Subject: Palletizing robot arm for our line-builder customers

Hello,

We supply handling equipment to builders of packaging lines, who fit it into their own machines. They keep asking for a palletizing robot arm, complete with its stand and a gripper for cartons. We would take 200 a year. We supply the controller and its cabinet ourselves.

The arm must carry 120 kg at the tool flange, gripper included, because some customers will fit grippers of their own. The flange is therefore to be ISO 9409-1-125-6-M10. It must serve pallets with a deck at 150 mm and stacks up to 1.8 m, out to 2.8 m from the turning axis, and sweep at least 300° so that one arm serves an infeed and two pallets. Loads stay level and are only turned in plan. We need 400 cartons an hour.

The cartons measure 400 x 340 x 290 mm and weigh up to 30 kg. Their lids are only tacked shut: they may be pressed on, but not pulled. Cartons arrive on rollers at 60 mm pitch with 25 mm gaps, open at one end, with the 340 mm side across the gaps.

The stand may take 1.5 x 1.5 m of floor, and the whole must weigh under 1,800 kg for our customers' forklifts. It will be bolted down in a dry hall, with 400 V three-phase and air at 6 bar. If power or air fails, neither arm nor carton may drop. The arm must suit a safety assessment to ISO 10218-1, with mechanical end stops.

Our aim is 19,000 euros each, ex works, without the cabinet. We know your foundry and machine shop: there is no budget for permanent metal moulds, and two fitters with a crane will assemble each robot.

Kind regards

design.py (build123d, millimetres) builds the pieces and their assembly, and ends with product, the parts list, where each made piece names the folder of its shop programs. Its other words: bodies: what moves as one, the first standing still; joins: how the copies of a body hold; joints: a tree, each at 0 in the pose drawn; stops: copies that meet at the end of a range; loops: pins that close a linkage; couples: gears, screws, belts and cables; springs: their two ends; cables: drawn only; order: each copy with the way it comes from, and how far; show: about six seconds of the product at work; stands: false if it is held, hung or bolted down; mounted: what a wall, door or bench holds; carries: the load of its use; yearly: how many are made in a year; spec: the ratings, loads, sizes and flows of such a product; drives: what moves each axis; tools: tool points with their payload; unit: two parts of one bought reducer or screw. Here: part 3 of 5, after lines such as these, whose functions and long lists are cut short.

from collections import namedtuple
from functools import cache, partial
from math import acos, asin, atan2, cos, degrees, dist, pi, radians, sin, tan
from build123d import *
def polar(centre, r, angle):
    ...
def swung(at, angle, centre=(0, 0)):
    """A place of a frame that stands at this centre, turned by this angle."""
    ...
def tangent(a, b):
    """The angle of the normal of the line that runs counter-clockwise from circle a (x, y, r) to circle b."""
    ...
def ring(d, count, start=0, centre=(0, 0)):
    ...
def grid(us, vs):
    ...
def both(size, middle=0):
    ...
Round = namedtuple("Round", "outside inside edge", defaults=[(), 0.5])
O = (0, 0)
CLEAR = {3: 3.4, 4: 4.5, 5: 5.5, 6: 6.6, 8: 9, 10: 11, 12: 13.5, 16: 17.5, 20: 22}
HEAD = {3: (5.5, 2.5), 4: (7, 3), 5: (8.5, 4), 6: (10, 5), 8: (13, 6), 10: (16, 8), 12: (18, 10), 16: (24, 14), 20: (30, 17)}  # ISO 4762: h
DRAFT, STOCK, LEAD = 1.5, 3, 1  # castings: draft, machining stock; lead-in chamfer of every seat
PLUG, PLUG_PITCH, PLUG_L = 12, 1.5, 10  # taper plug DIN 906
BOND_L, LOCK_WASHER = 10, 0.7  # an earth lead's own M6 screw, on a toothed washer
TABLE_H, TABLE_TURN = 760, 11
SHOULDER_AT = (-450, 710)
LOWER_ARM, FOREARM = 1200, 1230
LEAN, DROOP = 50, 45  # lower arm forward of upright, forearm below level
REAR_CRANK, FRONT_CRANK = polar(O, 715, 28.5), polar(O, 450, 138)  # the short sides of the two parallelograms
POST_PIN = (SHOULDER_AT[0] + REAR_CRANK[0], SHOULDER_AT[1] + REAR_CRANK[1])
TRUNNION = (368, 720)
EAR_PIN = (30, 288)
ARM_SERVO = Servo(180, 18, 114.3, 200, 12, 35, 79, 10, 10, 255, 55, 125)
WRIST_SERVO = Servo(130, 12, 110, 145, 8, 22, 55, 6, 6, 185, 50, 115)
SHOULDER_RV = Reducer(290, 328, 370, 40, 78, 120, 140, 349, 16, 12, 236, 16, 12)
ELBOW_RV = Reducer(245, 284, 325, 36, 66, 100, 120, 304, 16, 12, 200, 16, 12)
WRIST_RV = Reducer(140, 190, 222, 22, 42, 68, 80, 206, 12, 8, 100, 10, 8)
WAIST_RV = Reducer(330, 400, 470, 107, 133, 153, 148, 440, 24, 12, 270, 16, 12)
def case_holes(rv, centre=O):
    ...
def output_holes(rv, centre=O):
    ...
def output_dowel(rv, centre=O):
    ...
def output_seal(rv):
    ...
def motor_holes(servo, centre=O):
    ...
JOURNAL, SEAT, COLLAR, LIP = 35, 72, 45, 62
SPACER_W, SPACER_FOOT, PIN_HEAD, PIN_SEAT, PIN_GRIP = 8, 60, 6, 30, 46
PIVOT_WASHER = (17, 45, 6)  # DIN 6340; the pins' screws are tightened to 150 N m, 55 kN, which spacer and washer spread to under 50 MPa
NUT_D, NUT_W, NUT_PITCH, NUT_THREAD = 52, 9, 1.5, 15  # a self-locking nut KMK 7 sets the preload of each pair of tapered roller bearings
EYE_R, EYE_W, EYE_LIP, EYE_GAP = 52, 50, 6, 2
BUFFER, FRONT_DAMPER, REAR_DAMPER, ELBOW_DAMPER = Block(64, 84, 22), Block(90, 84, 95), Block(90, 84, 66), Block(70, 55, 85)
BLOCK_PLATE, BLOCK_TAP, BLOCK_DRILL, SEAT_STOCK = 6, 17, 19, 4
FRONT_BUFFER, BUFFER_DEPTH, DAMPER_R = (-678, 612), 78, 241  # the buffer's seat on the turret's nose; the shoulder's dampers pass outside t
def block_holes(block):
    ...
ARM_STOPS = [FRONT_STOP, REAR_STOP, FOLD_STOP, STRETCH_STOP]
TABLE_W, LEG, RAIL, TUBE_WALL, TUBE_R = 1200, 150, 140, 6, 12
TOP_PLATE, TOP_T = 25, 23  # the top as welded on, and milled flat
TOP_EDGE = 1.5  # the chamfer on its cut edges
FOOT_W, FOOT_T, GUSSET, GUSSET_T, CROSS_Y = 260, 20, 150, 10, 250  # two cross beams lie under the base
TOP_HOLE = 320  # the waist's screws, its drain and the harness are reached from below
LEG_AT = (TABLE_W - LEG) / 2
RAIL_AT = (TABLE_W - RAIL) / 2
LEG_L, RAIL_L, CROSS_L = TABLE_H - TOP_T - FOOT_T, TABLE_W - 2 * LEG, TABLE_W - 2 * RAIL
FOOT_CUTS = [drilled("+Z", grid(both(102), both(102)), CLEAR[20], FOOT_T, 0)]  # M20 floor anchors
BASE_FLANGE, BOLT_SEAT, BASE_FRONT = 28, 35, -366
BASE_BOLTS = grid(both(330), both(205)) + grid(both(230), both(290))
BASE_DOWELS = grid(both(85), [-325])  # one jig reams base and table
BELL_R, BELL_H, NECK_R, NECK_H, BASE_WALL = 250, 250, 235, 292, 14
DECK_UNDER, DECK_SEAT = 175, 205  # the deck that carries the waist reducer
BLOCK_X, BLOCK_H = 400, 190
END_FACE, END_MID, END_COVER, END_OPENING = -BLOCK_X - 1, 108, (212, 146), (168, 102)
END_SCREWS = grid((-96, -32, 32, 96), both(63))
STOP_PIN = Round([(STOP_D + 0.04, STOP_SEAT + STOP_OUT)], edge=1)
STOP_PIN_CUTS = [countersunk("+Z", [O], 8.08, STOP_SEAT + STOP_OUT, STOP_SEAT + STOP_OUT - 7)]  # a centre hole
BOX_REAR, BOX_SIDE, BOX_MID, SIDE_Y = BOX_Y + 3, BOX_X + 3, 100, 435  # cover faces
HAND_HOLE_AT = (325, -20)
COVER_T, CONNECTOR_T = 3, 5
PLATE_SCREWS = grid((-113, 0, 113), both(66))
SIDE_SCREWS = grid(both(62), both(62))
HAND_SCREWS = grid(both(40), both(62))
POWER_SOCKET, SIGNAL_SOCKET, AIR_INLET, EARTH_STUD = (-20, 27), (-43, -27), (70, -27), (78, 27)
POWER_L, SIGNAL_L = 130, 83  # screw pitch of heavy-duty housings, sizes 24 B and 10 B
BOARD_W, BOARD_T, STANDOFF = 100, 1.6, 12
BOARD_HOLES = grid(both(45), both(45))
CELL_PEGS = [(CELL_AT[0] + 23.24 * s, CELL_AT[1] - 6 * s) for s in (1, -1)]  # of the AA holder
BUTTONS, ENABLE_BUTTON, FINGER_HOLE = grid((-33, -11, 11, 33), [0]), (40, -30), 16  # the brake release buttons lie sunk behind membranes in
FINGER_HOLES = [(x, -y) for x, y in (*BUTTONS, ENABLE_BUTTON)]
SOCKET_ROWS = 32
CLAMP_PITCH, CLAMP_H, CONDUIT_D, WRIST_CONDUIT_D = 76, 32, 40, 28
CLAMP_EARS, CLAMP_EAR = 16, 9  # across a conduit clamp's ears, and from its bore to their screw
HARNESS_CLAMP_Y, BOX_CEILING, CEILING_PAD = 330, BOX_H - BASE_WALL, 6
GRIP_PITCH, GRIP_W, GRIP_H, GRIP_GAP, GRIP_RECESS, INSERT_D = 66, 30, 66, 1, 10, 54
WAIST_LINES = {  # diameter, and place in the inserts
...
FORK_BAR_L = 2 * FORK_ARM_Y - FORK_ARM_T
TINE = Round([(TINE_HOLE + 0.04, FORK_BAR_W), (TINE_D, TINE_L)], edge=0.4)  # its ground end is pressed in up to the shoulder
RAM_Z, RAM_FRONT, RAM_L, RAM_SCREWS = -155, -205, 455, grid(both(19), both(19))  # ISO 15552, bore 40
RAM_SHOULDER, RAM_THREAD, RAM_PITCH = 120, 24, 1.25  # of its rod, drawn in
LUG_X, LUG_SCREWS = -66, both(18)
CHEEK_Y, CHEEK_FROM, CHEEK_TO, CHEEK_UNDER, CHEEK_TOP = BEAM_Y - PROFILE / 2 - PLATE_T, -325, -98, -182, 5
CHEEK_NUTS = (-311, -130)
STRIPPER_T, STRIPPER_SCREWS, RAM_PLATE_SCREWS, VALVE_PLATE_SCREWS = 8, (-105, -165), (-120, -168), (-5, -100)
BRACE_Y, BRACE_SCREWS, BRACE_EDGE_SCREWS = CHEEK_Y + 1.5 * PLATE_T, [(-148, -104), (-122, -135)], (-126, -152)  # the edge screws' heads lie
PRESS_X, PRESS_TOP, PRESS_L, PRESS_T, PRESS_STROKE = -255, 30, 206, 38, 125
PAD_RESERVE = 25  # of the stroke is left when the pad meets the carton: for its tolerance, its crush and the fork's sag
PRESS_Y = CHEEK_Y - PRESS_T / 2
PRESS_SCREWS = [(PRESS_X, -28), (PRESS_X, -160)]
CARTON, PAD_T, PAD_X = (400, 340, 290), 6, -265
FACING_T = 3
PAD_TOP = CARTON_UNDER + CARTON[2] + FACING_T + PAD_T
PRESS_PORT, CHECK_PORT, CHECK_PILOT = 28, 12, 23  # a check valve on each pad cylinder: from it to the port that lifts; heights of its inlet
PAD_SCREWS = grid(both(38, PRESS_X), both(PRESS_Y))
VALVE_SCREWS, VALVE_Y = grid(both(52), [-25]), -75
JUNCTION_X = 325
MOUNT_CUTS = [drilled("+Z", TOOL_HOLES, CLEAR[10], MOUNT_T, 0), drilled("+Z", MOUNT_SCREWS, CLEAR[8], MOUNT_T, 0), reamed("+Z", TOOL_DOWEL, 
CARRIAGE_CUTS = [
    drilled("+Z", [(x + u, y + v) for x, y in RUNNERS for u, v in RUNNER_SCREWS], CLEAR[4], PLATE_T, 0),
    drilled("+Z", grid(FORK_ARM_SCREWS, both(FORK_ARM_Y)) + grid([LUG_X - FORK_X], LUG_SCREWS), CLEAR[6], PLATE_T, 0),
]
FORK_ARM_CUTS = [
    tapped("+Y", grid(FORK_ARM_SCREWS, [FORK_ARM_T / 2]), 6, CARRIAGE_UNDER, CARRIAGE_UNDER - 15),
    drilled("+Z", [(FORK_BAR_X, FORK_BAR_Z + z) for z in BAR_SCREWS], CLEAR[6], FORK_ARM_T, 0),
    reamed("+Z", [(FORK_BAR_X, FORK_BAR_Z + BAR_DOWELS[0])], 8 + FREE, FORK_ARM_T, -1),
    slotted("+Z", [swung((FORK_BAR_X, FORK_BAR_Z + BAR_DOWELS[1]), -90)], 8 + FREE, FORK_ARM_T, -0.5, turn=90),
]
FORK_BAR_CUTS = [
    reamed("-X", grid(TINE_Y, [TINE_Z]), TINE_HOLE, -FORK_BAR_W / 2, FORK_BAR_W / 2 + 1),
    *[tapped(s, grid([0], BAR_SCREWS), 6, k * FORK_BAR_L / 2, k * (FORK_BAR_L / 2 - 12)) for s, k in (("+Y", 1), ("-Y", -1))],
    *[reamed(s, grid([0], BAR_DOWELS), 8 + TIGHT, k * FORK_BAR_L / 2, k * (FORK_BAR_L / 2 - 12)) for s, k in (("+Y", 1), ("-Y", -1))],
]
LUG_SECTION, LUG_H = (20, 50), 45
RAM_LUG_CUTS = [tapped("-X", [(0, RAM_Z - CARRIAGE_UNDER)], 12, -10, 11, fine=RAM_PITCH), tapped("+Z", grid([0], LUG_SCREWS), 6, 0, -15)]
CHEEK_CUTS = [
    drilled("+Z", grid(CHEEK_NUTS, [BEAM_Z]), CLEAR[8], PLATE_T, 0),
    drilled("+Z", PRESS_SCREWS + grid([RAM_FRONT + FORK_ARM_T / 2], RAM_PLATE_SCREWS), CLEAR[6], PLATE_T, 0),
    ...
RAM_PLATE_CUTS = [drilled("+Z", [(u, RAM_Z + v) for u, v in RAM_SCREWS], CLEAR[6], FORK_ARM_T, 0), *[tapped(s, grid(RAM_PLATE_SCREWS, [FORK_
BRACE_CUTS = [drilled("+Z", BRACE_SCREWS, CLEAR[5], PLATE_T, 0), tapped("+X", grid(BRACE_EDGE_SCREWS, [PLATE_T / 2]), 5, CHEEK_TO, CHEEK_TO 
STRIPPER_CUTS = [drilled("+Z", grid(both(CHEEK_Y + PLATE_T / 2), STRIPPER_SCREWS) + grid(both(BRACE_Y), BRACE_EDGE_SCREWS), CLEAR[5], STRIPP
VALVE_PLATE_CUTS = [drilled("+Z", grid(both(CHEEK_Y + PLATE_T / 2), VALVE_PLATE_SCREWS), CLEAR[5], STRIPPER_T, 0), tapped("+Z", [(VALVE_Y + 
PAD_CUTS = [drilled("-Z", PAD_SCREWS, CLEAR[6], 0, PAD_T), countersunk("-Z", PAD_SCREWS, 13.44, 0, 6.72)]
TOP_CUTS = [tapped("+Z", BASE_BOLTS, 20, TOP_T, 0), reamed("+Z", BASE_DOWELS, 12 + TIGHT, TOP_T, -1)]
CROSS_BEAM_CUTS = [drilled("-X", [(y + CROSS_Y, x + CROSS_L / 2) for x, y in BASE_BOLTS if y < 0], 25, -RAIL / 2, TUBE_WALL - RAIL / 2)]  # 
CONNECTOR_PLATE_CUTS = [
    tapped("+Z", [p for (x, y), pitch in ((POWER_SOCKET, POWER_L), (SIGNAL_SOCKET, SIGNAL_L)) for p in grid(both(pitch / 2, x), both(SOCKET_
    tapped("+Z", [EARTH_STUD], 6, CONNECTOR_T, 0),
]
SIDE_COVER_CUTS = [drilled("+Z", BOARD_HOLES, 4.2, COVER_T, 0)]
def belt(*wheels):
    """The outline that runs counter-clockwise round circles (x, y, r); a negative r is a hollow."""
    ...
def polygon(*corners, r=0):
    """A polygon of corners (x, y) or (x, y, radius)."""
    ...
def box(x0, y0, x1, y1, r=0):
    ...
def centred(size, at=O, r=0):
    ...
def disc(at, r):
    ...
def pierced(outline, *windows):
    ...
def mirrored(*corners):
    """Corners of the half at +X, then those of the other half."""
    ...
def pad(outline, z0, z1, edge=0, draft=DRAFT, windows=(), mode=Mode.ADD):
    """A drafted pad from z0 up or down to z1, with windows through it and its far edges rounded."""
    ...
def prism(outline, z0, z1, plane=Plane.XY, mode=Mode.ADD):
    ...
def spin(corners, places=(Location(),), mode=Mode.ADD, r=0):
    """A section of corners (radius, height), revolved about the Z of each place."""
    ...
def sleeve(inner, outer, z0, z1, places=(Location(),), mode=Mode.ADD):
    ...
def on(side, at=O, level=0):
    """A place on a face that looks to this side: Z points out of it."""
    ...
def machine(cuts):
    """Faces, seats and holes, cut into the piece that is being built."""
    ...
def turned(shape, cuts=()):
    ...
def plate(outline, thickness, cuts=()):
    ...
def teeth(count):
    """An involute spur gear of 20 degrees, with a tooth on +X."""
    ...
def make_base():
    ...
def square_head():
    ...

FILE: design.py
def make_pivot_spacer():
    return turned(PIVOT_SPACER)


def make_eye_cap():
    return turned(EYE_CAP, EYE_CAP_CUTS)


def make_jack_plate():
    return turned(JACK_PLATE, JACK_PLATE_CUTS)


def make_rocker_pin():
    return turned(ROCKER_PIN)


def make_wrist_shaft():
    return turned(WRIST_SHAFT, WRIST_SHAFT_CUTS)


def make_wrist_sleeve():
    return turned(WRIST_SLEEVE)


def make_tool_flange():
    return turned(TOOL_FLANGE, TOOL_FLANGE_CUTS)


def make_trunnion_housing():
    return turned(TRUNNION_HOUSING, TRUNNION_HOUSING_CUTS)


def make_cable_tube():
    return turned(CABLE_TUBE)


def make_pinion_washer():
    return turned(PINION_WASHER)


def make_stop_pin():
    return turned(STOP_PIN, STOP_PIN_CUTS)


def make_rod_guide():
    return turned(ROD_GUIDE, ROD_GUIDE_CUTS)

def make_rod_bush():
    width, depth = BUSH_GROOVE
    with BuildPart() as part:
        add(turned(ROD_BUSH))
        extrude(box(0, -width / 2, ROD_D / 2 + depth, width / 2), BUSH_L, mode=Mode.SUBTRACT)
    return part.part


def make_spring_plate():
    return turned(PISTON)


def make_centre_gear():
    with BuildPart() as part:
        add(turned(CENTRE_GEAR, CENTRE_GEAR_CUTS))
        extrude(pierced(disc(O, MODULE * CENTRE_Z), teeth(CENTRE_Z)), GEAR_W, mode=Mode.SUBTRACT)
    return part.part


def keyway(servo, play=0.0):
    """The section of a motor's parallel key (DIN 6885), or with play of its keyway."""
    return box(0, -(servo.key + play) / 2, servo.shaft / 2 + 0.3 * servo.key + 10 * play, (servo.key + play) / 2)


def make_waist_pinion():
    with BuildPart() as part:
        add(turned(PINION))
        extrude(pierced(disc(O, MODULE * PINION_Z), teeth(PINION_Z)), PINION_W, mode=Mode.SUBTRACT)
        extrude(keyway(ARM_SERVO, 0.03), ARM_SERVO.reach, mode=Mode.SUBTRACT)
    return part.part


def make_balancer_head():
    return plate(square_head(), HEAD_T + HEAD_SPIGOT, BALANCER_HEAD_CUTS)


def balancer_eye_outline():
    return belt((0, 0, EYE_R), (EYE_NECK + STOCK - 6, -20, 6), (EYE_NECK + STOCK - 6, 20, 6))


def make_balancer_eye():
    return plate(balancer_eye_outline(), EYE_W, BALANCER_EYE_CUTS)


def make_balancer_rod():
    return plate(disc(O, ROD_D / 2), ROD_L, BALANCER_ROD_CUTS)


def coil_spring(which):
    spring = SPRINGS[which]
    return plate(pierced(disc(O, spring.outside / 2), disc(O, spring.outside / 2 - spring.wire)), SPRING_END - spring.start)


def make_outer_spring():
    return coil_spring("outer")


def make_inner_spring():
    return coil_spring("inner")


# ======== Table


def square_tube(size, length, cuts=()):
    return plate(pierced(centred((size, size), r=TUBE_R), centred((size - 2 * TUBE_WALL,) * 2, r=TUBE_R - TUBE_WALL)), length, cuts)


def make_table_leg():
    return square_tube(LEG, LEG_L)


def make_table_rail():
    return square_tube(RAIL, RAIL_L)


def make_table_cross_beam():
    return square_tube(RAIL, CROSS_L, CROSS_BEAM_CUTS)


def table_top_outline():
    return pierced(centred((TABLE_W, TABLE_W), r=TUBE_R), disc(O, TOP_HOLE / 2))


def make_table_top():
    with BuildPart() as part:
        extrude(table_top_outline(), TOP_T)
        chamfer(part.faces().filter_by(Axis.Z).edges(), TOP_EDGE)
        machine(TOP_CUTS)
    return part.part


def table_foot_outline():
    return centred((FOOT_W, FOOT_W), r=12)


def make_table_foot():
    return plate(table_foot_outline(), FOOT_T, FOOT_CUTS)


def gusset_outline():
    return polygon((0, 0), (GUSSET, 0), (GUSSET, -12), (12, -GUSSET), (0, -GUSSET))


def make_gusset():
    return plate(gusset_outline(), GUSSET_T)


# ======== Covers, bracket and board


def screw_holes(places, size):
    return [disc(at, CLEAR[size] / 2) for at in places]


def connector_plate_outline():
    sockets = [centred((pitch - 18, 35), at, 1) for at, pitch in ((POWER_SOCKET, POWER_L), (SIGNAL_SOCKET, SIGNAL_L))]
    return pierced(centred((242, 150), r=6), *sockets, disc(AIR_INLET, 8.25), *screw_holes(PLATE_SCREWS, 5))


def make_connector_plate():
    return plate(connector_plate_outline(), CONNECTOR_T, CONNECTOR_PLATE_CUTS)


def side_cover_outline():
    return pierced(centred((140, 140), r=6), *screw_holes(SIDE_SCREWS, 5), *[disc(at, FINGER_HOLE / 2) for at in FINGER_HOLES])


def make_side_cover():
    return plate(side_cover_outline(), COVER_T, SIDE_COVER_CUTS)


def hand_hole_cover_outline():
    return pierced(centred((98, 142), r=8), *screw_holes(HAND_SCREWS, 5))


def make_hand_hole_cover():
    return plate(hand_hole_cover_outline(), COVER_T)


def end_cover_outline():
    return pierced(centred(END_COVER, r=6), *screw_holes(END_SCREWS, 5))


def make_end_cover():
    return plate(end_cover_outline(), COVER_T)


def name_plate_outline():
    return pierced(centred(NAME_PLATE, NAME_PLATE_AT, 3), *screw_holes(NAME_PLATE_SCREWS, 3))


def make_name_plate():
    return plate(name_plate_outline(), NAME_PLATE_T)


def conduit_bracket_outline():
    return polygon((-116, 400), (10, 400), (10, 460), (-80, 460), (-80, 580), (-116, 580), r=4)


def make_conduit_bracket():
    return plate(conduit_bracket_outline(), BRACKET_T, BRACKET_CUTS)


def make_service_board():
    return plate(pierced(centred((BOARD_W, BOARD_W)), *[disc(at, 1.6) for at in BOARD_HOLES], *[disc(at, 1.32) for at in CELL_PEGS]), BOARD_T)


# ======== Gripper


def profile_section():
    """Corners of the slotted profile's outline."""
    h = PROFILE / 2
    half_side = [(h, -h + 2), (h, -4.1), (h - SLOT_LIP, -4.1), (h - SLOT_LIP, -10), (h - 7.3, -10), (h - 12.2, -5.1)]
    one_side = half_side + [(x, -y) for x, y in half_side[::-1]]
    return [p for x_of, y_of in (((1, 0), (0, 1)), ((0, -1), (1, 0)), ((-1, 0), (0, -1)), ((0, 1), (-1, 0))) for p in [(x * x_of[0] + y * x_of[1], x * y_of[0] + y * y_of[1]) for x, y in one_side]]


def profile_bore():
    return ring(6.8, 12)


def slotted_profile(length):
    return plate(pierced(polygon(*profile_section()), polygon(*profile_bore())), length)


def make_gripper_beam():
    return slotted_profile(BEAM_TO - BEAM_FROM)


def make_cross_bar():
    return slotted_profile(CROSS_BAR_L)


def mount_plate_outline():
    return pierced(centred((2 * CROSS_X + PROFILE, 210), r=8), disc(O, 15))  # the wrist's grease is drained through it


def make_mount_plate():
    return plate(mount_plate_outline(), MOUNT_T, MOUNT_CUTS)


def carriage_outline():
    return box(-50, -BEAM_Y - PROFILE / 2, 62, BEAM_Y + PROFILE / 2, 5)


def make_carriage():
    return plate(carriage_outline(), PLATE_T, CARRIAGE_CUTS)


def fork_arm_outline():
    left, right, foot = *both(FORK_NECK / 2, FORK_BAR_X), FORK_BAR_Z - FORK_BAR_H / 2
    edge = polygon((-46, CARRIAGE_UNDER), (-42, -370, FORK_BLEND), (left, -440, FORK_BLEND), (left, foot, 3), (right, foot, 3), (right, -410, FORK_BLEND), (50, CARRIAGE_UNDER - 30, 20), (50, CARRIAGE_UNDER))
    return pierced(edge, disc((0, -176), 22), disc((-8, -272), 12))


def make_fork_arm():
    return plate(fork_arm_outline(), FORK_ARM_T, FORK_ARM_CUTS)


def make_fork_bar():
    with BuildPart() as part:
        Box(FORK_BAR_W, FORK_BAR_L, FORK_BAR_H)
        machine(FORK_BAR_CUTS)
    return part.part


def make_tine():
    return turned(TINE)


def make_ram_lug():
    with BuildPart() as part:
        extrude(centred(LUG_SECTION), -LUG_H)
        machine(RAM_LUG_CUTS)
    return part.part


def cheek_outline():
    edge = polygon((CHEEK_FROM, CHEEK_UNDER), (CHEEK_TO, CHEEK_UNDER), (CHEEK_TO, BEAM_Z + 14), (-214, BEAM_Z + 14), (-214, CHEEK_TOP), (CHEEK_FROM, CHEEK_TOP), r=3)
    return pierced(edge, disc((-170, -138), 19))


def make_gripper_cheek():
    return plate(cheek_outline(), PLATE_T, CHEEK_CUTS)


def ram_plate_outline():
    return pierced(box(-CHEEK_Y, RAM_Z - 30, CHEEK_Y, RAM_Z + 48), disc((0, RAM_Z), 18))


def make_ram_plate():
    return plate(ram_plate_outline(), FORK_ARM_T, RAM_PLATE_CUTS)


def stripper_outline():
    return pierced(box(-BRACE_Y - PLATE_T / 2, -510, BRACE_Y + PLATE_T / 2, BEAM_UNDER - 3, 5), disc((0, RAM_Z), 13))


def make_stripper():
    return plate(stripper_outline(), STRIPPER_T, STRIPPER_CUTS)


def brace_outline():
    return polygon((CHEEK_TO, BEAM_UNDER - 3), (-170, BEAM_UNDER - 3), (-170, -101), (-108, -190), (CHEEK_TO, -190), r=2)


def make_stripper_brace():
    return plate(brace_outline(), PLATE_T, BRACE_CUTS)


def valve_plate_outline():
    return box(-CHEEK_Y - PLATE_T + 0.5, -110, CHEEK_Y + PLATE_T - 0.5, CHEEK_TOP, 3)


def make_valve_plate():
    return plate(valve_plate_outline(), STRIPPER_T, VALVE_PLATE_CUTS)


def pad_outline():
    return centred((310, 330), (PAD_X, 0), 10)


def make_press_pad():
    return plate(pad_outline(), PAD_T, PAD_CUTS)


def facing_outline():
    return pierced(pad_outline(), *[disc(at, 8) for at in PAD_SCREWS])


def make_pad_facing():
    return plate(facing_outline(), FACING_T)


# ======== Bought parts


def hexagon(across):
    return polygon(*ring(across / cos(radians(30)), 6))


@cache
def make_screw(d, length):
    """ISO 4762."""
    head, key = HEAD[d]
    with BuildPart() as part:
        spin([(0, -length), (d / 2 - 0.5, -length), (d / 2, 0.5 - length), (d / 2, 0), (head / 2, 0), (head / 2, 0.9 * d), (head / 2 - 0.1 * d, d), (0, d)])
        prism(hexagon(key), 0.45 * d, d, mode=Mode.SUBTRACT)
    return part.part


def make_countersunk_screw(d, length):
    """ISO 10642."""
    with BuildPart() as part:
        spin([(0, -length), (d / 2, -length), (d / 2, -0.62 * d), (1.12 * d, 0), (0, 0)])
        prism(hexagon(HEAD[d][1] - 1), -0.4 * d, 0, mode=Mode.SUBTRACT)
    return part.part


def make_button_screw(d, length):
    """ISO 7380."""
    with BuildPart() as part:
        spin([(0, -length), (d / 2, -length), (d / 2, 0), (0.95 * d, 0), (0.95 * d, 0.55 * d, 0.45 * d), (0, 0.55 * d)])
        prism(hexagon(HEAD[d][1] - 0.5), 0.2 * d, d, mode=Mode.SUBTRACT)
    return part.part


def make_hex_screw(d, length):
    """ISO 4017."""
    with BuildPart() as part:
        sleeve(0, d, -length, 0)
        prism(hexagon(1.5 * d), 0, 0.625 * d)
    return part.part


def make_set_screw(d, length):
    """ISO 4026."""
    with BuildPart() as part:
        spin([(0, -length), (d / 2 - 0.6, -length), (d / 2, 0.6 - length), (d / 2, 0), (0, 0)])
        prism(hexagon(d / 2), -0.6 * d, 0, mode=Mode.SUBTRACT)
    return part.part


def make_bearing_nut():
    with BuildPart() as part:
        spin([(JOURNAL / 2, 0), (COLLAR / 2, 0), (NUT_D / 2, 2), (NUT_D / 2, NUT_W), (JOURNAL / 2, NUT_W)])
        with PolarLocations(NUT_D / 2, 4):
            Box(4, 5, 2 * NUT_W, mode=Mode.SUBTRACT)
    return part.part


def make_grease_nipple():
    """DIN 71412 A."""
    with BuildPart() as part:
        spin([(0, -5.5), (3, -5.5), (3, 3), (2.2, 4.5), (3.25, 6.5), (2, 9), (0, 9)])
        prism(hexagon(7), 0, 3)
    return part.part


def make_membrane():
    r = FINGER_HOLE / 2
    with BuildPart() as part:
        spin([(0, -1), (r + 1.5, -1), (r + 1.5, 0), (r + 0.2, 0), (r + 0.2, COVER_T), (r + 2, COVER_T), (r + 1, COVER_T + 1.2), (r - 1, COVER_T + 1.2), (r - 1, 0), (0, 0)])
    return part.part


def make_plug():
    with BuildPart() as part:
        sleeve(0, PLUG, -PLUG_L, 0)
        prism(hexagon(6), -5, 0, mode=Mode.SUBTRACT)
    return part.part


def make_grommet():
    r = TUBE_BORE / 2
    with BuildPart() as part:
        spin([(r - 2, -12), (r + 0.2, -12), (r + 0.2, 0), (r + 6, 0), (r + 6, 5, 2), (r - 2, 5, 4)])
    return part.part


def make_pin(d, length):
    return turned(Round([(d, length)], edge=1))


def make_stud(d, length):
    return plate(disc(O, d / 2), -length)


def make_ring(inner, outer, width):
    return plate(pierced(disc(O, outer / 2), disc(O, inner / 2)), width)


def make_nut(across, d, height):
    return plate(pierced(hexagon(across), disc(O, d / 2)), height)


def make_slot_nut(d):
    return plate(pierced(centred((13, 13)), disc(O, d / 2)), -6)


def make_o_ring(bore):
    with BuildPart() as part:
        Torus(bore / 2 + 1.5, 1.5)
    return part.part


def race(bore, outside, width, out):
    """The inner (-1) or outer (1) ring of a bearing; the rolling elements are a rib on the inner one."""
    r, rib, play = bore / 2 + 0.38 * (outside - bore) / 2, 0.3 * (outside - bore) / 2, 0.03 * (out > 0)
    seat = (outside if out > 0 else bore) / 2
    with BuildPart() as part:
        spin([(seat, 0.7), (seat - 0.7 * out, 0), (r + play, 0), (r + play, 0.2 * width - play), (r + rib + play, 0.2 * width - play), (r + rib + play, 0.8 * width + play), (r + play, 0.8 * width + play), (r + play, width), (seat - 0.7 * out, width), (seat, width - 0.7)])
    return part.part


def make_shaft_seal(bore, outside, width):
    with BuildPart() as part:
        spin([(outside / 2, 0), (outside / 2, width), (outside / 2 - 1.5, width), (outside / 2 - 1.5, 2), (bore / 2 + 3, 2), (bore / 2 + 2, width - 1), (bore / 2, width - 2), (bore / 2 + 1, 0)])
    return part.part


def o_ring_groove(bore, z, way):
    """A face groove for a cord of 3."""
    sleeve(bore - 0.4, bore + 7.6, *sorted((z, z + way * 2.3)), mode=Mode.SUBTRACT)


def plug_levels(servo):
    """Heights of a motor's power plug and of its encoder plug."""
    return servo.body - 45, servo.body + servo.cap / 2


def make_motor_stator(servo):
    w, a = servo.flange, servo.shaft + 5
    with BuildPart() as part:
        prism(centred((w, w), r=w / 12), 0, servo.plate)
        corners = [disc(polar(O, servo.pcd / 2 + 6, 45 + 90 * k), HEAD[servo.screw][0] + 3) for k in range(4)]
        prism(pierced(centred((w - 4, w - 4), r=w / 7), *corners), servo.plate, servo.body)
        for z in (servo.plate + 22, servo.body - 82):  # seams of the end shields
            prism(pierced(centred((w, w)), centred((w - 7, w - 7), r=w / 7)), z, z + 2, mode=Mode.SUBTRACT)
        sleeve(60, servo.spigot - 0.03, -4, 0)
        spin([(0, 0), (a / 2 + 0.03, 0), (a / 2 + 0.03, 30), (0.31 * w + 0.6, 30), (0.31 * w + 0.6, servo.body - 88), (a / 2 + 0.03, servo.body - 88), (a / 2 + 0.03, servo.body - 66), (0.38 * w, servo.body - 66), (0.38 * w, servo.body), (0, servo.body)], mode=Mode.SUBTRACT)
        sleeve(0, CLEAR[servo.screw], 0, servo.plate, [Pos(*at) for at in motor_holes(servo)], Mode.SUBTRACT)
        o_ring_groove(servo.seal, 0, 1)
        spin([(0, -3), (22, -3), (22, 6), (17, 6), (17, 14), (19, 14), (19, 38), (0, 38)], [on("+X", (0, plug_levels(servo)[0]), w / 2 - 2)])
    return part.part


def make_motor_rotor(servo):
    r, a, core = servo.shaft / 2, servo.shaft / 2 + 2.5, 0.31 * servo.flange
    with BuildPart() as part:
        spin([(0, -servo.reach), (r - 1, -servo.reach), (r, 1 - servo.reach), (r, -1), (a, -1), (a, 30.1), (core, 30.1), (core, servo.body - 88.1), (a, servo.body - 88.1), (a, servo.body - 8), (6, servo.body - 8), (6, servo.body + 20), (0, servo.body + 20)])
        prism(keyway(servo), 8 - servo.reach, -10)
        sleeve(0, servo.end_screw, -servo.reach, 24 - servo.reach, mode=Mode.SUBTRACT)
    return part.part


def make_motor_brake(servo):
    with BuildPart() as part:
        sleeve(servo.shaft + 5.2, 0.76 * servo.flange, servo.body - 66, servo.body - 14)
        sleeve(0.4 * servo.flange, 0.7 * servo.flange, servo.body - 32, servo.body - 26, mode=Mode.SUBTRACT)
    return part.part


def make_motor_encoder(servo):
    r, top = 0.36 * servo.flange, servo.body + servo.cap
    with BuildPart() as part:
        spin([(6.1, servo.body), (r + 10, servo.body), (r + 10, servo.body + 6), (r, servo.body + 6), (r - 2, top, 6), (0, top), (0, servo.body + 22), (6.1, servo.body + 22)])
        sleeve(0, 24, -8, 28, [on("+X", (0, plug_levels(servo)[1]), r)])
    return part.part


def spigot_seal(rv):
    """Bore and height of the O-ring on a reducer's spigot."""
    return rv.spigot - 4.6, rv.flange_to + 10


def pin_ring(rv):
    """Where the case's ring of pins stands between the two main bearings."""
    return 0.3 * rv.case_end, 0.75 * rv.case_end, rv.output / 2 - rv.output / 20


def make_reducer_case(rv):
    r, s, (z0, z1, pins), (seal, level) = rv.output / 2 + 0.05, rv.spigot / 2 - 0.02, pin_ring(rv), spigot_seal(rv)
    with BuildPart() as part:
        spin([(r, 10), (s - 1, 10), (s, 11), (s, rv.flange_from), (rv.flange / 2, rv.flange_from), (rv.flange / 2, rv.flange_to), (s, rv.flange_to), (s, rv.case_end - 1), (s - 1, rv.case_end), (r, rv.case_end), (r, z1), (pins, z1), (pins, z0), (r, z0)])
        sleeve(seal, rv.spigot, level - 2, level + 2, mode=Mode.SUBTRACT)
        sleeve(0, CLEAR[rv.screw], rv.flange_from, rv.flange_to, [Pos(*at) for at in case_holes(rv)], Mode.SUBTRACT)
    return part.part


def make_reducer_carrier(rv, through, mouth, mouth_from):
    r, (z0, z1, pins) = rv.output / 2 - 0.02, pin_ring(rv)
    with BuildPart() as part:
        spin([(through / 2, 0), (r - 1, 0), (r, 1), (r, z0 - 0.05), (pins - 0.5, z0 - 0.05), (pins - 0.5, z1 + 0.05), (r, z1 + 0.05), (r, rv.case_end), (pins - 10, rv.case_end), (pins - 10, max(rv.length, rv.case_end + 1)), (mouth / 2, max(rv.length, rv.case_end + 1)), (mouth / 2, mouth_from), (through / 2, mouth_from)])
        sleeve(0, rv.output_screw, 0, 2 * rv.output_screw, [Pos(*at) for at in output_holes(rv)], Mode.SUBTRACT)
        sleeve(0, rv.dowel, 0, 16, [Pos(*at) for at in output_dowel(rv)], Mode.SUBTRACT)
        sleeve(0, output_seal(rv) / 10, 0, rv.length + 10, [Pos(*at) for at in ring(0.8 * output_seal(rv), 3, 60)], Mode.SUBTRACT)  # the grease passes along the three crankshafts
        o_ring_groove(output_seal(rv), 0, 1)
    return part.part


def input_sizes(servo, span):
    """An input gear's diameters at its teeth and at its socket, and its screw's length; span is from the motor to the output face."""
    return servo.shaft - 3, servo.shaft + 17, 10 * round((span - 20 - servo.reach + 18) / 10)


def make_input_gear(servo, span):
    gear, socket, _ = input_sizes(servo, span)
    with BuildPart() as part:
        sleeve(servo.shaft + 0.02, socket, -servo.reach - 1, -1)
        prism(keyway(servo, 0.03), -servo.reach - 1, -1, mode=Mode.SUBTRACT)
        spin([(CLEAR[servo.end_screw] / 2, -servo.reach - 1), (socket / 2, -servo.reach - 1), (socket / 2, -servo.reach - 9), (gear / 2, -servo.reach - 9), (gear / 2, 20 - span), (CLEAR[servo.end_screw] / 2, 20 - span)])
    return part.part


def make_solid_carrier(rv, servo, span):
    gear, socket, _ = input_sizes(servo, span)
    return make_reducer_carrier(rv, gear + 2, socket + 2, min(span - servo.reach - 11, rv.length - 1))


def make_waist_input():
    top = GEAR_FOOT + 3 - DECK_SEAT
    with BuildPart() as part:
        spin([(43, 56), (55, 56), (55, top - 16), (SLEEVE_FLANGE / 2 - 0.02, top - 16), (SLEEVE_FLANGE / 2 - 0.02, top), (43, top)])
        sleeve(0, 8, top - 16, top, [Pos(*at) for at in GEAR_SCREWS], Mode.SUBTRACT)
    return part.part


def make_buffer(d, height):
    with BuildPart() as part:
        spin([(0, -14), (4, -14), (4, 0), (d / 2, 0), (d / 2 - 2, height, d / 10), (0, height)])
    return part.part


def make_block(block, faced=True):
    """Polyurethane, bonded to a steel plate, and if faced to a second one, which spreads the blow."""
    with BuildPart() as part:
        prism(centred(block[:2], r=3), 0, BLOCK_PLATE)
        if faced:
            prism(centred((block.width - 2, block.depth - 2), r=6), BLOCK_PLATE, block.height - BLOCK_PLATE)
            prism(centred(block[:2], r=3), block.height - BLOCK_PLATE, block.height)
        else:
            pad(centred(block[:2], r=6), BLOCK_PLATE, block.height, 3, 0)
        sleeve(0, CLEAR[8], 0, BLOCK_PLATE, [Pos(*at) for at in block_holes(block)], Mode.SUBTRACT)
        sleeve(0, HEAD[8][0] + 1.5, BLOCK_PLATE, block.height, [Pos(*at) for at in block_holes(block)], Mode.SUBTRACT)
    return part.part


def make_safety_switch():
    """From its sensing face along -Z, with the plug of its lead."""
    with BuildPart() as part:
        sleeve(0, SWITCH_D, -SWITCH_L + 12, 0)
        prism(hexagon(14), -SWITCH_L, -SWITCH_L + 12)
    return part.part


def make_grip_half():
    """Half of a clamp DIN 3015, size 6, with its back on z = 0; the lines run along Y."""
    with BuildPart() as part:
        prism(centred((GRIP_PITCH + 20, GRIP_W), r=3), 0, GRIP_H / 2 - GRIP_GAP / 2)
        prism(disc((0, GRIP_H / 2), INSERT_D / 2), -GRIP_W / 2, GRIP_W / 2, Plane.XZ, Mode.SUBTRACT)
        sleeve(0, CLEAR[6], 0, GRIP_H / 2, [Pos(x, 0) for x in both(GRIP_PITCH / 2)], Mode.SUBTRACT)
        sleeve(0, 12, 0, GRIP_RECESS, [Pos(x, 0) for x in both(GRIP_PITCH / 2)], Mode.SUBTRACT)
    return part.part


def make_grip_insert():
    """Slit to each hole, which is drawn as the clamp squeezes it onto its line"""
    return plate(pierced(disc(O, INSERT_D / 2 + 0.4), *[disc(at, d / 2) for d, at in WAIST_LINES.values()]), GRIP_W)


def make_conduit_clamp(d):
    """A screw draws its slit ring shut on the conduit."""
    ears = CLAMP_H + d / 2 + CLAMP_EAR
    with BuildPart() as part:
        prism(pierced(centred((30, CLAMP_PITCH + 16), r=4), *screw_holes(clamp_holes([O]), 6)), 0, 6)
        prism(belt((0, CLAMP_H, d / 2 + 7), (-d / 2, 4, 2), (d / 2, 4, 2)), -15, 15, Plane.YZ)
        prism(box(-CLAMP_EARS / 2, CLAMP_H, CLAMP_EARS / 2, ears + 5, 2), -8, 8, Plane.YZ)
        prism(disc((0, CLAMP_H), d / 2), -15, 15, Plane.YZ, Mode.SUBTRACT)
        prism(box(-1.5, CLAMP_H, 1.5, ears + 6), -15, 15, Plane.YZ, Mode.SUBTRACT)
        sleeve(0, CLEAR[4], 0, CLAMP_EARS / 2, [on("+Y", (0, ears))], Mode.SUBTRACT)
        sleeve(0, 4, -CLAMP_EARS / 2, 0, [on("+Y", (0, ears))], Mode.SUBTRACT)
    return part.part


def make_socket(pitch):
    """A heavy-duty bulkhead housing with its insert and hood."""
    with BuildPart() as part:
        prism(pierced(centred((pitch + 10, 43), r=3), *screw_holes(grid(both(pitch / 2), both(SOCKET_ROWS / 2)), 4)), 0, 5)
        prism(centred((pitch - 20, 33), r=2), -22, 0)
        prism(centred((pitch - 12, 43), r=4), 5, 28)
        pad(centred((pitch - 14, 41), r=8), 28, 78, 5, 3)
        sleeve(0, 32, 78, 100)
    return part.part


def make_air_inlet():
    """A bulkhead union for tube 10."""
    with BuildPart() as part:
        sleeve(7, 16, -20, 0)
        prism(pierced(hexagon(22), disc(O, 3.5)), 0, 6)
        sleeve(7, 17, 6, 22)
    return part.part


def make_angle_bracket():
    """Along +X and +Z from its corner."""
    with BuildPart() as part:
        prism(polygon((0, 0), (ANGLE_W, 0), (ANGLE_W, ANGLE_T), (ANGLE_T, ANGLE_W), (0, ANGLE_W)), -18, 18, Plane.XZ)
        prism(box(ANGLE_T, ANGLE_T, ANGLE_W, ANGLE_W), -14, 14, Plane.XZ, Mode.SUBTRACT)
        sleeve(0, CLEAR[8], 0, ANGLE_T, [Pos(ANGLE_SCREW, 0), on("+X", (0, PROFILE / 2))], Mode.SUBTRACT)
    return part.part


def make_end_cap():
    with BuildPart() as part:
        pad(centred((PROFILE, PROFILE), r=3), 0, 4, 1, 0)
        sleeve(0, 6.66, -14, 0)
    return part.part


def guide_section(play=0.0):
    return polygon(*mirrored((7.5 + play, 0), (7.5 + play, -4), (5.5 + play, -6), (5.5 + play, -9), (7.5 + play, -11), (7.5 + play, -15 - play)))


def make_guide_rail():
    with BuildPart() as part:
        prism(guide_section(), 0, GUIDE_L, Plane.YZ)
        sleeve(0, CLEAR[4], -15, 0, [Pos(x, 0) for x in GUIDE_SCREWS], Mode.SUBTRACT)
        sleeve(0, 7.5, -15, -9.7, [Pos(x, 0) for x in GUIDE_SCREWS], Mode.SUBTRACT)
    return part.part


def make_guide_runner():
    with BuildPart() as part:
        prism(pierced(box(-17, -GUIDE_H, 17, -4.3), guide_section(0.03)), -31, 31, Plane.YZ)
        sleeve(0, 4, -GUIDE_H, RUNNER_TAP - GUIDE_H, [Pos(*at) for at in RUNNER_SCREWS], Mode.SUBTRACT)
    return part.part


def make_ram_barrel():
    """From its front face along -Z."""
    with BuildPart() as part:
        for z in (0, 34 - RAM_L):
            prism(centred((54, 54), r=6), z - 34, z)
        sleeve(0, 46, 34 - RAM_L, -34)
        sleeve(0, 6, 34 - RAM_L, -34, [Pos(*at) for at in RAM_SCREWS])
        sleeve(0, 35, 0, 18)
        sleeve(0, 14, 0, 22, [on("+X", (0, z), -49) for z in (-17, 17 - RAM_L)])
        spin([(0, 18), (8.03, 18), (8.03, -34), (20, -34), (20, -34 - 30 - FORK_STROKE), (0, -34 - 30 - FORK_STROKE)], mode=Mode.SUBTRACT)
        sleeve(0, 6, -16, 0, [Pos(*at) for at in RAM_SCREWS], Mode.SUBTRACT)
    return part.part


def make_ram_rod():
    tip, back = RAM_SHOULDER + RAM_THREAD, -34 - 30 - FORK_STROKE
    with BuildPart() as part:
        spin([(0, back), (19.97, back), (19.97, back + 30), (8, back + 30), (8, RAM_SHOULDER), (6, RAM_SHOULDER), (6, tip), (0, tip)])
    return part.part


def make_press_barrel():
    """A twin-rod cylinder, from its top down; it is screwed on by its +Y face."""
    with BuildPart() as part:
        prism(centred((94, PRESS_T), r=2), -PRESS_L, 0)
        spin([(0, -PRESS_L), (8.03, -PRESS_L), (8.03, -PRESS_L + 25), (16, -PRESS_L + 25), (16, -PRESS_L + 45 + PRESS_STROKE), (0, -PRESS_L + 45 + PRESS_STROKE)], [Pos(x, 0) for x in both(22)], Mode.SUBTRACT)
        sleeve(0, 6, -12, 0, [on("+Y", (0, z - PRESS_TOP), PRESS_T / 2) for _, z in PRESS_SCREWS], Mode.SUBTRACT)
        sleeve(0, 5, -7, 0, mode=Mode.SUBTRACT)
    return part.part


def make_check_valve():
    """It is screwed into a cylinder's port and shuts the air in, until the line that lifts the pad opens it; its inlet looks along -Y, its pilot port along X."""
    with BuildPart() as part:
        spin([(0, -4), (2.5, -4), (2.5, 0), (7, 0), (7, CHECK_PILOT + 5), (0, CHECK_PILOT + 5)])
        prism(hexagon(11), CHECK_PILOT + 5, CHECK_PILOT + 9)
        sleeve(0, 11, 0, 20, [on("-Y", (0, CHECK_PORT))])
        sleeve(0, 8, 0, 12, [on("+X", (0, CHECK_PILOT))])
    return part.part

def make_press_rods():
    foot, piston = PAD_TOP - PRESS_TOP, -PRESS_L + 25 + PAD_RESERVE
    with BuildPart() as part:
        prism(pierced(centred((96, PRESS_T - 2), r=3), *[disc((x, 0), 3) for x in both(38)]), foot, foot + 12)
        spin([(0, foot + 12), (8, foot + 12), (8, piston), (15.97, piston), (15.97, piston + 20), (0, piston + 20)], [Pos(x, 0) for x in both(22)])
    return part.part


def make_valve_block():
    """Two solenoid valves on a manifold, which lies on z = 0; +Y is up. The knob sets the pad's pressure."""
    with BuildPart() as part:
        prism(pierced(box(-60, -42, 60, 5, 3), *screw_holes(VALVE_SCREWS, 5)), 0, 8)
        prism(box(-44, -45, 44, -15, 2), 8, 75)
        for x in both(22):
            prism(box(x - 14, -15, x + 14, 22, 2), 12, 72)
            sleeve(0, 12, 22, 42, [on("+Y", (x, z)) for z in (28, 56)])
        spin([(0, 75), (10, 75), (9, 93, 2), (0, 93)], [Pos(-22, -30)])
    return part.part


def make_regulator():
    with BuildPart() as part:
        prism(pierced(centred((70, 36), r=3), *screw_holes(grid(both(28), [0]), 4)), 0, 9.7)
        prism(centred((40, 36), r=4), 9.7, 75)
        spin([(0, 75), (15, 75), (14, 105, 3), (0, 105)])
        sleeve(0, 17, 18, 44, [on("+Y", (0, 50))])  # the non-return valve
    return part.part


def make_junction_box():
    with BuildPart() as part:
        prism(pierced(centred((166, 30), r=3), *screw_holes(grid(both(76), [0]), 4)), 0, 9.7)
        pad(centred((135, 80), r=6), 0, 62, 3, 1)
        prism(pierced(centred((140, 90)), centred((131, 76), r=5)), 46, 47, mode=Mode.SUBTRACT)
    return part.part


def make_carton():
    with BuildPart() as part:
        prism(centred(CARTON[:2], r=3), 0, CARTON[2])
        prism(centred((CARTON[0], 3)), CARTON[2] - 2, CARTON[2], mode=Mode.SUBTRACT)
    return part.part


# ======== Frames and places


def side_view(at, angle=0, depth=0):
    """A frame in the arm's plane; at counts from the waist axis and the table."""
    return Pos(at[0], -depth, TABLE_H + at[1]) * Rot(90, 0, 0) * Rot(0, 0, angle)


ELBOW_AT = polar(SHOULDER_AT, LOWER_ARM, 90 + LEAN)
WRIST_AT = polar(ELBOW_AT, FOREARM, 180 + DROOP)
TABLE = Rot(0, 0, TABLE_TURN)
BASE = Pos(0, 0, TABLE_H) * TABLE
WAIST = Pos(0, 0, TABLE_H)
TURRET = side_view(O)
ARM = side_view(SHOULDER_AT, LEAN - 90)
FORE = side_view(ELBOW_AT, DROOP)
ROCKER = side_view(ELBOW_AT)
WRIST = side_view(WRIST_AT)
REAR_ROD = side_view(POST_PIN, 90 + LEAN, POST_LUG + EYE_GAP)
FRONT_ROD = side_view((WRIST_AT[0] + FRONT_CRANK[0], WRIST_AT[1] + FRONT_CRANK[1]), DROOP, HORN_LUG + EYE_GAP)
BALANCER = side_view(TRUNNION, BALANCER_ANGLE, BALANCER_Z)
BALANCER_EYE = BALANCER * Pos(BALANCER_L, 0, EYE_AXIS) * Rot(0, 180, 0)
BALANCER_HEAD = BALANCER * on("-X", O, BARREL_FRONT + HEAD_T)
GUIDE_MOUTH = BALANCER_HEAD * Pos(0, 0, -ROD_GUIDE_OUT)
GRIPPER = WRIST * on("+Y", FLANGE_AXIS, WRIST_OUTPUT - TOOL_T) * Rot(0, 0, GRIPPER_TURN)
CONNECTORS = BASE * on("+Y", (0, BOX_MID), BOX_REAR)
SIDE_COVER = BASE * on("+X", (SIDE_Y, BOX_MID), BOX_SIDE)
HAND_COVER = BASE * Pos(*HAND_HOLE_AT, BLOCK_H)
BLOCK_END = BASE * on("-X", (0, END_MID), END_FACE) * Rot(0, 0, 90)
BOARD = SIDE_COVER * on("-Z", O, COVER_T - STANDOFF)
VALVE_PLATE = GRIPPER * Pos(CHEEK_FROM, 0, 0) * Rot(90, 0, 0) * Rot(0, -90, 0)
FORK_BAR = GRIPPER * Pos(FORK_X + FORK_BAR_X, 0, FORK_BAR_Z)
RAM = GRIPPER * on("+X", (0, RAM_Z), RAM_FRONT)

# Each drive: its reducer's case and carrier, at the output face, and its motor, at the flange
CASES = [WAIST * Pos(0, 0, DECK_SEAT), TURRET * on("-Z", SHOULDER_AT, ARM_OUTPUT), FORE * on("-Z", O, ARM_OUTPUT), WRIST * on("+Y", FLANGE_AXIS, WRIST_OUTPUT)]
CARRIERS = [BASE * Pos(0, 0, DECK_SEAT), ARM * on("-Z", O, ARM_OUTPUT), ARM * on("-Z", ELBOW, ARM_OUTPUT), GRIPPER * Pos(0, 0, TOOL_T)]
MOTORS = [WAIST * Pos(*WAIST_MOTOR_AT, WAIST_MOTOR_H), TURRET * on("-Z", SHOULDER_AT, CHEEK_BACK) * Rot(0, 0, 90), FORE * on("-Z", O, -FORE_SIDE) * Rot(0, 0, 180), WRIST * on("+Y", FLANGE_AXIS, WRIST_MOTOR_H) * Rot(0, 0, 90)]
AXES = ["Waist", "Shoulder", "Elbow", "Wrist"]
REDUCERS = [WAIST_RV, SHOULDER_RV, ELBOW_RV, WRIST_RV]
SHOULDER_SPAN, ELBOW_SPAN, WRIST_SPAN = ARM_OUTPUT - CHEEK_BACK, ARM_OUTPUT + FORE_SIDE, WRIST_MOTOR_H - WRIST_OUTPUT
WAIST_ROTOR = MOTORS[0] * Rot(0, 0, WAIST_MOTOR_ANGLE + 180 - 180 / PINION_Z)
PINION_FOOT = -ARM_SERVO.reach - 1
GEAR = WAIST * Rot(0, 0, WAIST_MOTOR_ANGLE)

# The five rod pivots, on their lugs' faces: post, rocker rear, rocker front, horn, ear
PIVOTS = [TURRET * on("+Z", POST_PIN, POST_LUG), ROCKER * on("+Z", REAR_CRANK, POST_LUG), ROCKER * on("-Z", FRONT_CRANK, FRONT_LUG), WRIST * on("+Z", FRONT_CRANK, HORN_LUG), ARM * on("-Z", EAR_PIN, EAR_BACK)]
TRUNNIONS = [TURRET * on("+Z", TRUNNION, BALANCER_Z + STUB_FROM), TURRET * on("-Z", TRUNNION, BALANCER_Z - STUB_FROM)]
CAPS = [
    REAR_ROD * on("+Z", O, EYE_W), REAR_ROD * on("+Z", (LOWER_ARM, 0), EYE_W), FRONT_ROD * on("-Z", (FOREARM, 0), 0), FRONT_ROD * on("+Z", O, EYE_W), BALANCER_EYE * on("+Z", O, EYE_W),
    ARM * on("+Z", EAR_PIN, EAR_FRONT), ROCKER * on("+Z", O, ROCKER_FRONT), BALANCER * on("-X", O, BARREL_REAR - 3),
]
CLAMPS = [
    TURRET * on("+Y", FLOOR_CLAMP, FLOOR_CLAMP_H), TURRET * on("+Z", POST_CLAMP, POST_FRONT), *[ARM * on("+Z", at, ARM_PAD) for at in ARM_CLAMPS],
    FORE * on("-Z", ROOT_CLAMP, -FORE_SIDE - 3) * Rot(0, 0, 90), FORE * on("-Z", TIP_CLAMP, -FORE_SIDE - 3),
    WRIST * on("-Z", WRIST_CLAMP, FORK_FAR), TURRET * on("+Z", BRACKET_CLAMP, POST_FRONT + BRACKET_T), ROCKER * on("+Y", CHORD_CLAMP[::2], CHORD_CLAMP[1]) * Rot(0, 0, 90),
]
# Plugs: the trough's drain, then those of the grease rooms, which lie on both sides of each reducer. Earth screws: base, turret, forearm, wrist
PLUGS = [
    BASE * on("-Y", (0, DRAIN_H), -BELL_R - 4), BASE * on("-Z", WAIST_DRAIN, DECK_UNDER - STOCK), TURRET * on("+Y", WAIST_FILL, GEAR_CASE_TOP), TURRET * on("-Z", SHOULDER_VENT, CHEEK_BACK), ARM * on("+Z", SHOULDER_FILL, ARM_FLOOR),
    *[FORE * on("-Z", at, -FORE_SIDE) for at in ELBOW_PLUGS], ARM * on("+Z", ELBOW_FILL, ARM_FLOOR), WRIST * on("+Y", WRIST_FILL, WRIST_MOTOR_H), GRIPPER * on("-Z", O, TOOL_RECESS),
]
BONDS = [BASE * on("-Z", BASE_BOND, DECK_UNDER - STOCK), TURRET * on("+Y", TURRET_BOND, GEAR_CASE_TOP), FORE * on("-Z", FOREARM_BOND, -FORE_SIDE), WRIST * on("-Z", WRIST_BOND, FORK_FAR)]
CLAMP_BORES = [WRIST_CONDUIT_D if n in (6, 7) else CONDUIT_D for n in range(1, len(CLAMPS) + 1)]
GRIPS = [BASE * on("-Z", (0, HARNESS_CLAMP_Y), BOX_CEILING - CEILING_PAD), TURRET * on("+Z", (0, RELIEF_H), RELIEF_SEAT)]
INSERTS = [grip * on("-Y", (0, GRIP_H / 2), GRIP_W / 2) for grip in GRIPS]
BLOCKS = [(TURRET * on("+Y", (FRONT_BUFFER[0], BUFFER_DEPTH), FRONT_BUFFER[1]), BUFFER), *[(ARM * Pos(*stop.at, stop.depth) * Rot(0, 0, stop.way - 90) * on("+Y"), stop.block) for stop in ARM_STOPS]]
SWITCH = WRIST * on("+X", O, -LAND_R - SWITCH_GAP)
FLANK = tangent(*[(x, -y, -r) for x, y, r in ARM_HOLLOWS[::-1]]) + 180
FLANK_AT = swung((ARM_HOLLOWS[0][2], ARM_HOLLOWS[0][0] - WARNING_AT[0]), FLANK, (ARM_HOLLOWS[0][0], -ARM_HOLLOWS[0][1]))
WARNING = ARM * Pos(*FLANK_AT, ARM_PARTING) * Rot(0, 0, FLANK - 90) * Rot(-1, 0, 0) * on("-Y", (0, WARNING_AT[1] - ARM_PARTING))
ANGLES = [GRIPPER * Pos(x + s * PROFILE / 2, y, BEAM_Z + PROFILE / 2) * Rot(0, 0, 90 - 90 * s) for x, y in grid(both(CROSS_X), both(BEAM_Y)) for s in (1, -1)]
GUIDES = [GRIPPER * Pos(GUIDE_FROM, y, BEAM_UNDER) for y in both(BEAM_Y)]
PRESSES = [GRIPPER * Pos(PRESS_X, s * PRESS_Y, PRESS_TOP) * Rot(0, 0, 90 - 90 * s) for s in (-1, 1)]
JUNCTION = GRIPPER * Pos(JUNCTION_X, -BEAM_Y, BEAM_Z + PROFILE / 2)
REGULATOR = GRIPPER * Pos(-305, BEAM_Y, BEAM_Z + PROFILE / 2)
SOCKETS = [(CONNECTORS * Pos(*at, CONNECTOR_T), pitch) for at, pitch in ((POWER_SOCKET, POWER_L), (SIGNAL_SOCKET, SIGNAL_L))]


def spots(frame, side, places, level):
    return [frame * on(side, at, level) for at in places]


def upright(y, thickness):
    """A plate of the gripper that is drawn from the side and has its middle at y."""
    return GRIPPER * Pos(0, y + thickness / 2, 0) * Rot(90, 0, 0)


def across(x):
    """A plate that stands across the gripper, from x toward +X."""
    return GRIPPER * Pos(x, 0, 0) * Rot(90, 0, 0) * Rot(0, 90, 0)


# Socket screws: size, length, places
SCREWS = {
    "Base bolt": (20, 60, spots(BASE, "+Z", BASE_BOLTS, BOLT_SEAT + 3)),
    "Waist case screw": (12, 45, spots(CASES[0], "-Z", case_holes(WAIST_RV), WAIST_RV.flange_from)),
    "Waist output screw": (16, 55, spots(BASE, "-Z", output_holes(WAIST_RV), DECK_UNDER)),
    "Pinion screw": (10, 20, [WAIST_ROTOR * on("-Z", O, PINION_FOOT - 5)]),
    "Arm motor screw": (12, 35, [p for m in MOTORS[:3] for p in spots(m, "+Z", motor_holes(ARM_SERVO), ARM_SERVO.plate)]),
    "Shoulder case screw": (12, 60, spots(CASES[1], "-Z", case_holes(SHOULDER_RV), SHOULDER_RV.flange_from)),
    "Elbow case screw": (12, 55, spots(CASES[2], "-Z", case_holes(ELBOW_RV), ELBOW_RV.flange_from)),
    "Arm output screw": (16, 50, spots(ARM, "+Z", output_holes(SHOULDER_RV) + output_holes(ELBOW_RV, ELBOW), ARM_SCREW_SEAT + 3)),
    "Shoulder input screw": (10, input_sizes(ARM_SERVO, SHOULDER_SPAN)[2], [MOTORS[1] * on("-Z", O, 20 - SHOULDER_SPAN)]),
    "Elbow input screw": (10, input_sizes(ARM_SERVO, ELBOW_SPAN)[2], [MOTORS[2] * on("-Z", O, 20 - ELBOW_SPAN)]),
    "Wrist input screw": (6, input_sizes(WRIST_SERVO, WRIST_SPAN)[2], [MOTORS[3] * on("-Z", O, 20 - WRIST_SPAN)]),
    "Wrist motor screw": (8, 25, spots(MOTORS[3], "+Z", motor_holes(WRIST_SERVO), WRIST_SERVO.plate)),
    "Wrist case screw": (8, 35, spots(CASES[3], "-Z", case_holes(WRIST_RV), WRIST_RV.flange_from)),
    "Tool flange screw": (10, 25, spots(GRIPPER, "-Z", output_holes(WRIST_RV), 11)),
    "Post screw": (16, 40, spots(TURRET, "+Z", POST_SCREWS, POST_SCREW_SEAT)),
    "Trunnion screw": (8, 20, [p for t in TRUNNIONS for p in spots(t, "+Z", HOUSING_SCREWS, HOUSING_L + 6)]),
    "Balancer head screw": (12, 70, spots(BALANCER_HEAD, "-Z", HEAD_SCREWS, 0)),
    "Pivot screw": (16, 50, [p * on("-Z", O, -PIN_GRIP - PIVOT_WASHER[2]) for p in PIVOTS]),
    "Rocker screw": (16, 130, [ROCKER * on("+Z", O, ROCKER_PIN_FOOT + ROCKER_PIN.inside[0][1])]),
    "Clamp screw": (6, 16, [*[p for c in CLAMPS[:7] + CLAMPS[8:] for p in spots(c, "+Z", clamp_holes([O]), 6)], *spots(TURRET, "+Z", BRACKET_SCREWS, POST_FRONT + BRACKET_T)]),
    "Short clamp screw": (6, 12, spots(CLAMPS[7], "+Z", clamp_holes([O]), 6)),
    "Ring screw": (4, 16, [c * on("+Y", (0, CLAMP_H + d / 2 + CLAMP_EAR), CLAMP_EARS / 2) for c, d in zip(CLAMPS, CLAMP_BORES)]),
    "Harness screw": (6, 65, [p for grip in GRIPS for p in spots(grip, "+Z", grid(both(GRIP_PITCH / 2), [0]), GRIP_H - GRIP_RECESS)]),
    "Buffer screw": (8, 20, [p for frame, block in BLOCKS for p in spots(frame, "+Z", block_holes(block), BLOCK_PLATE)]),
    "Cover screw": (5, 10, [*spots(CONNECTORS, "+Z", PLATE_SCREWS, CONNECTOR_T), *spots(SIDE_COVER, "+Z", SIDE_SCREWS, COVER_T), *spots(HAND_COVER, "+Z", HAND_SCREWS, COVER_T)]),
    "End cover screw": (5, 10, spots(BLOCK_END, "+Z", END_SCREWS, COVER_T)),
    "Socket screw": (4, 10, [p for s, pitch in SOCKETS for p in spots(s, "+Z", grid(both(pitch / 2), both(SOCKET_ROWS / 2)), 5)]),
    "Earth screw": (6, 16, [CONNECTORS * on("-Z", EARTH_STUD, 0)]),
    "Bonding screw": (6, BOND_L, [b * Pos(0, 0, LOCK_WASHER) for b in BONDS]),
    "Board screw": (3, 8, spots(BOARD, "+Z", BOARD_HOLES, BOARD_T)),
    "Gripper bolt": (10, 25, spots(GRIPPER, "-Z", TOOL_HOLES, -MOUNT_T)),
    "Frame screw": (8, 20, [*spots(GRIPPER, "+Z", MOUNT_SCREWS, 0), *spots(GRIPPER, "+Y", grid(CHEEK_NUTS, [BEAM_Z]), -CHEEK_Y), *spots(GRIPPER, "-Y", grid(CHEEK_NUTS, [BEAM_Z]), CHEEK_Y)]),
    "Angle screw": (8, 16, [*[a * on("+Z", (ANGLE_SCREW, 0), ANGLE_T) for a in ANGLES], *[a * on("+X", (0, PROFILE / 2), ANGLE_T) for a in ANGLES]]),
    "Guide screw": (4, 20, [*[p for g in GUIDES for p in spots(g, "-Z", grid(GUIDE_SCREWS, [0]), -9.7)], *spots(JUNCTION, "+Z", grid(both(76), [0]), 9.7), *spots(REGULATOR, "+Z", grid(both(28), [0]), 9.7)]),
    "Runner screw": (4, 14, spots(GRIPPER, "-Z", [(FORK_X + x + u, y + v) for x, y in RUNNERS for u, v in RUNNER_SCREWS], CARRIAGE_UNDER)),
    "Fork screw": (6, 22, [
        *spots(GRIPPER, "+Z", grid([FORK_X + x for x in FORK_ARM_SCREWS], both(FORK_ARM_Y)) + grid([LUG_X], LUG_SCREWS), CARRIAGE_TOP),
        *[p for s, k in (("-Y", -1), ("+Y", 1)) for p in spots(FORK_BAR, s, grid([0], BAR_SCREWS), k * (FORK_ARM_Y + FORK_ARM_T / 2))],
    ]),
    "Cheek screw": (6, 20, [p for s, k in (("-Y", -1), ("+Y", 1)) for p in spots(GRIPPER, s, PRESS_SCREWS + grid([RAM_FRONT + FORK_ARM_T / 2], RAM_PLATE_SCREWS), k * (CHEEK_Y + PLATE_T))]),
    "Ram screw": (6, 25, spots(RAM, "+Z", RAM_SCREWS, FORK_ARM_T)),
    "Plate screw": (5, 18, [
        *spots(GRIPPER, "+X", grid(both(CHEEK_Y + PLATE_T / 2), STRIPPER_SCREWS), CHEEK_TO + STRIPPER_T),
        *spots(GRIPPER, "-X", grid(both(CHEEK_Y + PLATE_T / 2), VALVE_PLATE_SCREWS), CHEEK_FROM - STRIPPER_T),
    ]),
    "Brace screw": (5, 18, [
        *[p for s, k in (("-Y", -1), ("+Y", 1)) for p in spots(GRIPPER, s, BRACE_SCREWS, k * (BRACE_Y + PLATE_T / 2))],
        *spots(GRIPPER, "+X", grid(both(BRACE_Y), BRACE_EDGE_SCREWS), CHEEK_TO + STRIPPER_T),
    ]),
    "Valve screw": (5, 16, spots(VALVE_PLATE, "+Z", [(VALVE_Y + u, v) for u, v in VALVE_SCREWS], STRIPPER_T + 8)),
}


def slot_nuts(name, grip):
    return [place * Pos(0, 0, -grip - SLOT_LIP) for place in SCREWS[name][2]]


def screws(name):
    d, length, places = SCREWS[name]
    return [place * make_screw(d, length) for place in places]


def copies(piece, places):
    return [place * piece for place in places]


QUARTERS = [TABLE * Rot(0, 0, 90 * k) for k in range(4)]
RAIL_Z = TABLE_H - TOP_T - RAIL / 2
ROWS = [*[p * Pos(0, 0, SPACER_W) for p in PIVOTS], *TRUNNIONS]
TAPERS = [*[ROCKER * Pos(0, 0, z) for z in ROCKER_ROWS], WRIST * on("+Z", O, TIP_SEAT), WRIST * on("-Z", O, -TIP_SEAT)]

if __name__ == "__main__":
    assembly = Compound(children=[
        *copies(make_table_foot(), [q * Pos(LEG_AT, LEG_AT) for q in QUARTERS]),  # Table foot
        *copies(make_table_leg(), [q * Pos(LEG_AT, LEG_AT, FOOT_T) for q in QUARTERS]),  # Table leg
        *copies(make_table_rail(), [q * on("+X", (RAIL_AT, RAIL_Z), -RAIL_L / 2) for q in QUARTERS]),  # Table rail
        *copies(make_table_cross_beam(), [q * on("+X", (-CROSS_Y, RAIL_Z), -CROSS_L / 2) for q in QUARTERS[::2]]),  # Table cross beam
        *copies(make_gusset(), [q * Pos(0, RAIL_AT, RAIL_Z - RAIL / 2) * Rot(0, 0, a) * Pos(-RAIL_L / 2, GUSSET_T / 2) * Rot(90, 0, 0) for q in QUARTERS for a in (0, 180)]),  # Gusset
        BASE * Pos(0, 0, -TOP_T) * make_table_top(),  # Table top-1
        BASE * make_base(),  # Base-1
        *copies(make_pin(12, 30), [*spots(BASE, "+Z", BASE_DOWELS, -15), *[c * Pos(*output_dowel(rv)[0], -15) for c, rv in zip(CARRIERS[:3], REDUCERS)], *spots(TURRET, "+Z", POST_DOWELS, POST_SEAT - 18)]),  # Dowel
        *copies(make_ring(21, 37, 3), spots(BASE, "+Z", BASE_BOLTS, BOLT_SEAT)),  # Base washer
        *screws("Base bolt"),  # Base bolt
        BASE * Pos(0, 0, TUBE_FOOT) * make_cable_tube(),  # Cable tube-1
        *copies(make_grommet(), [BASE * on("-Z", O, DECK_UNDER - STOCK), BASE * Pos(0, 0, TUBE_TOP)]),  # Grommet
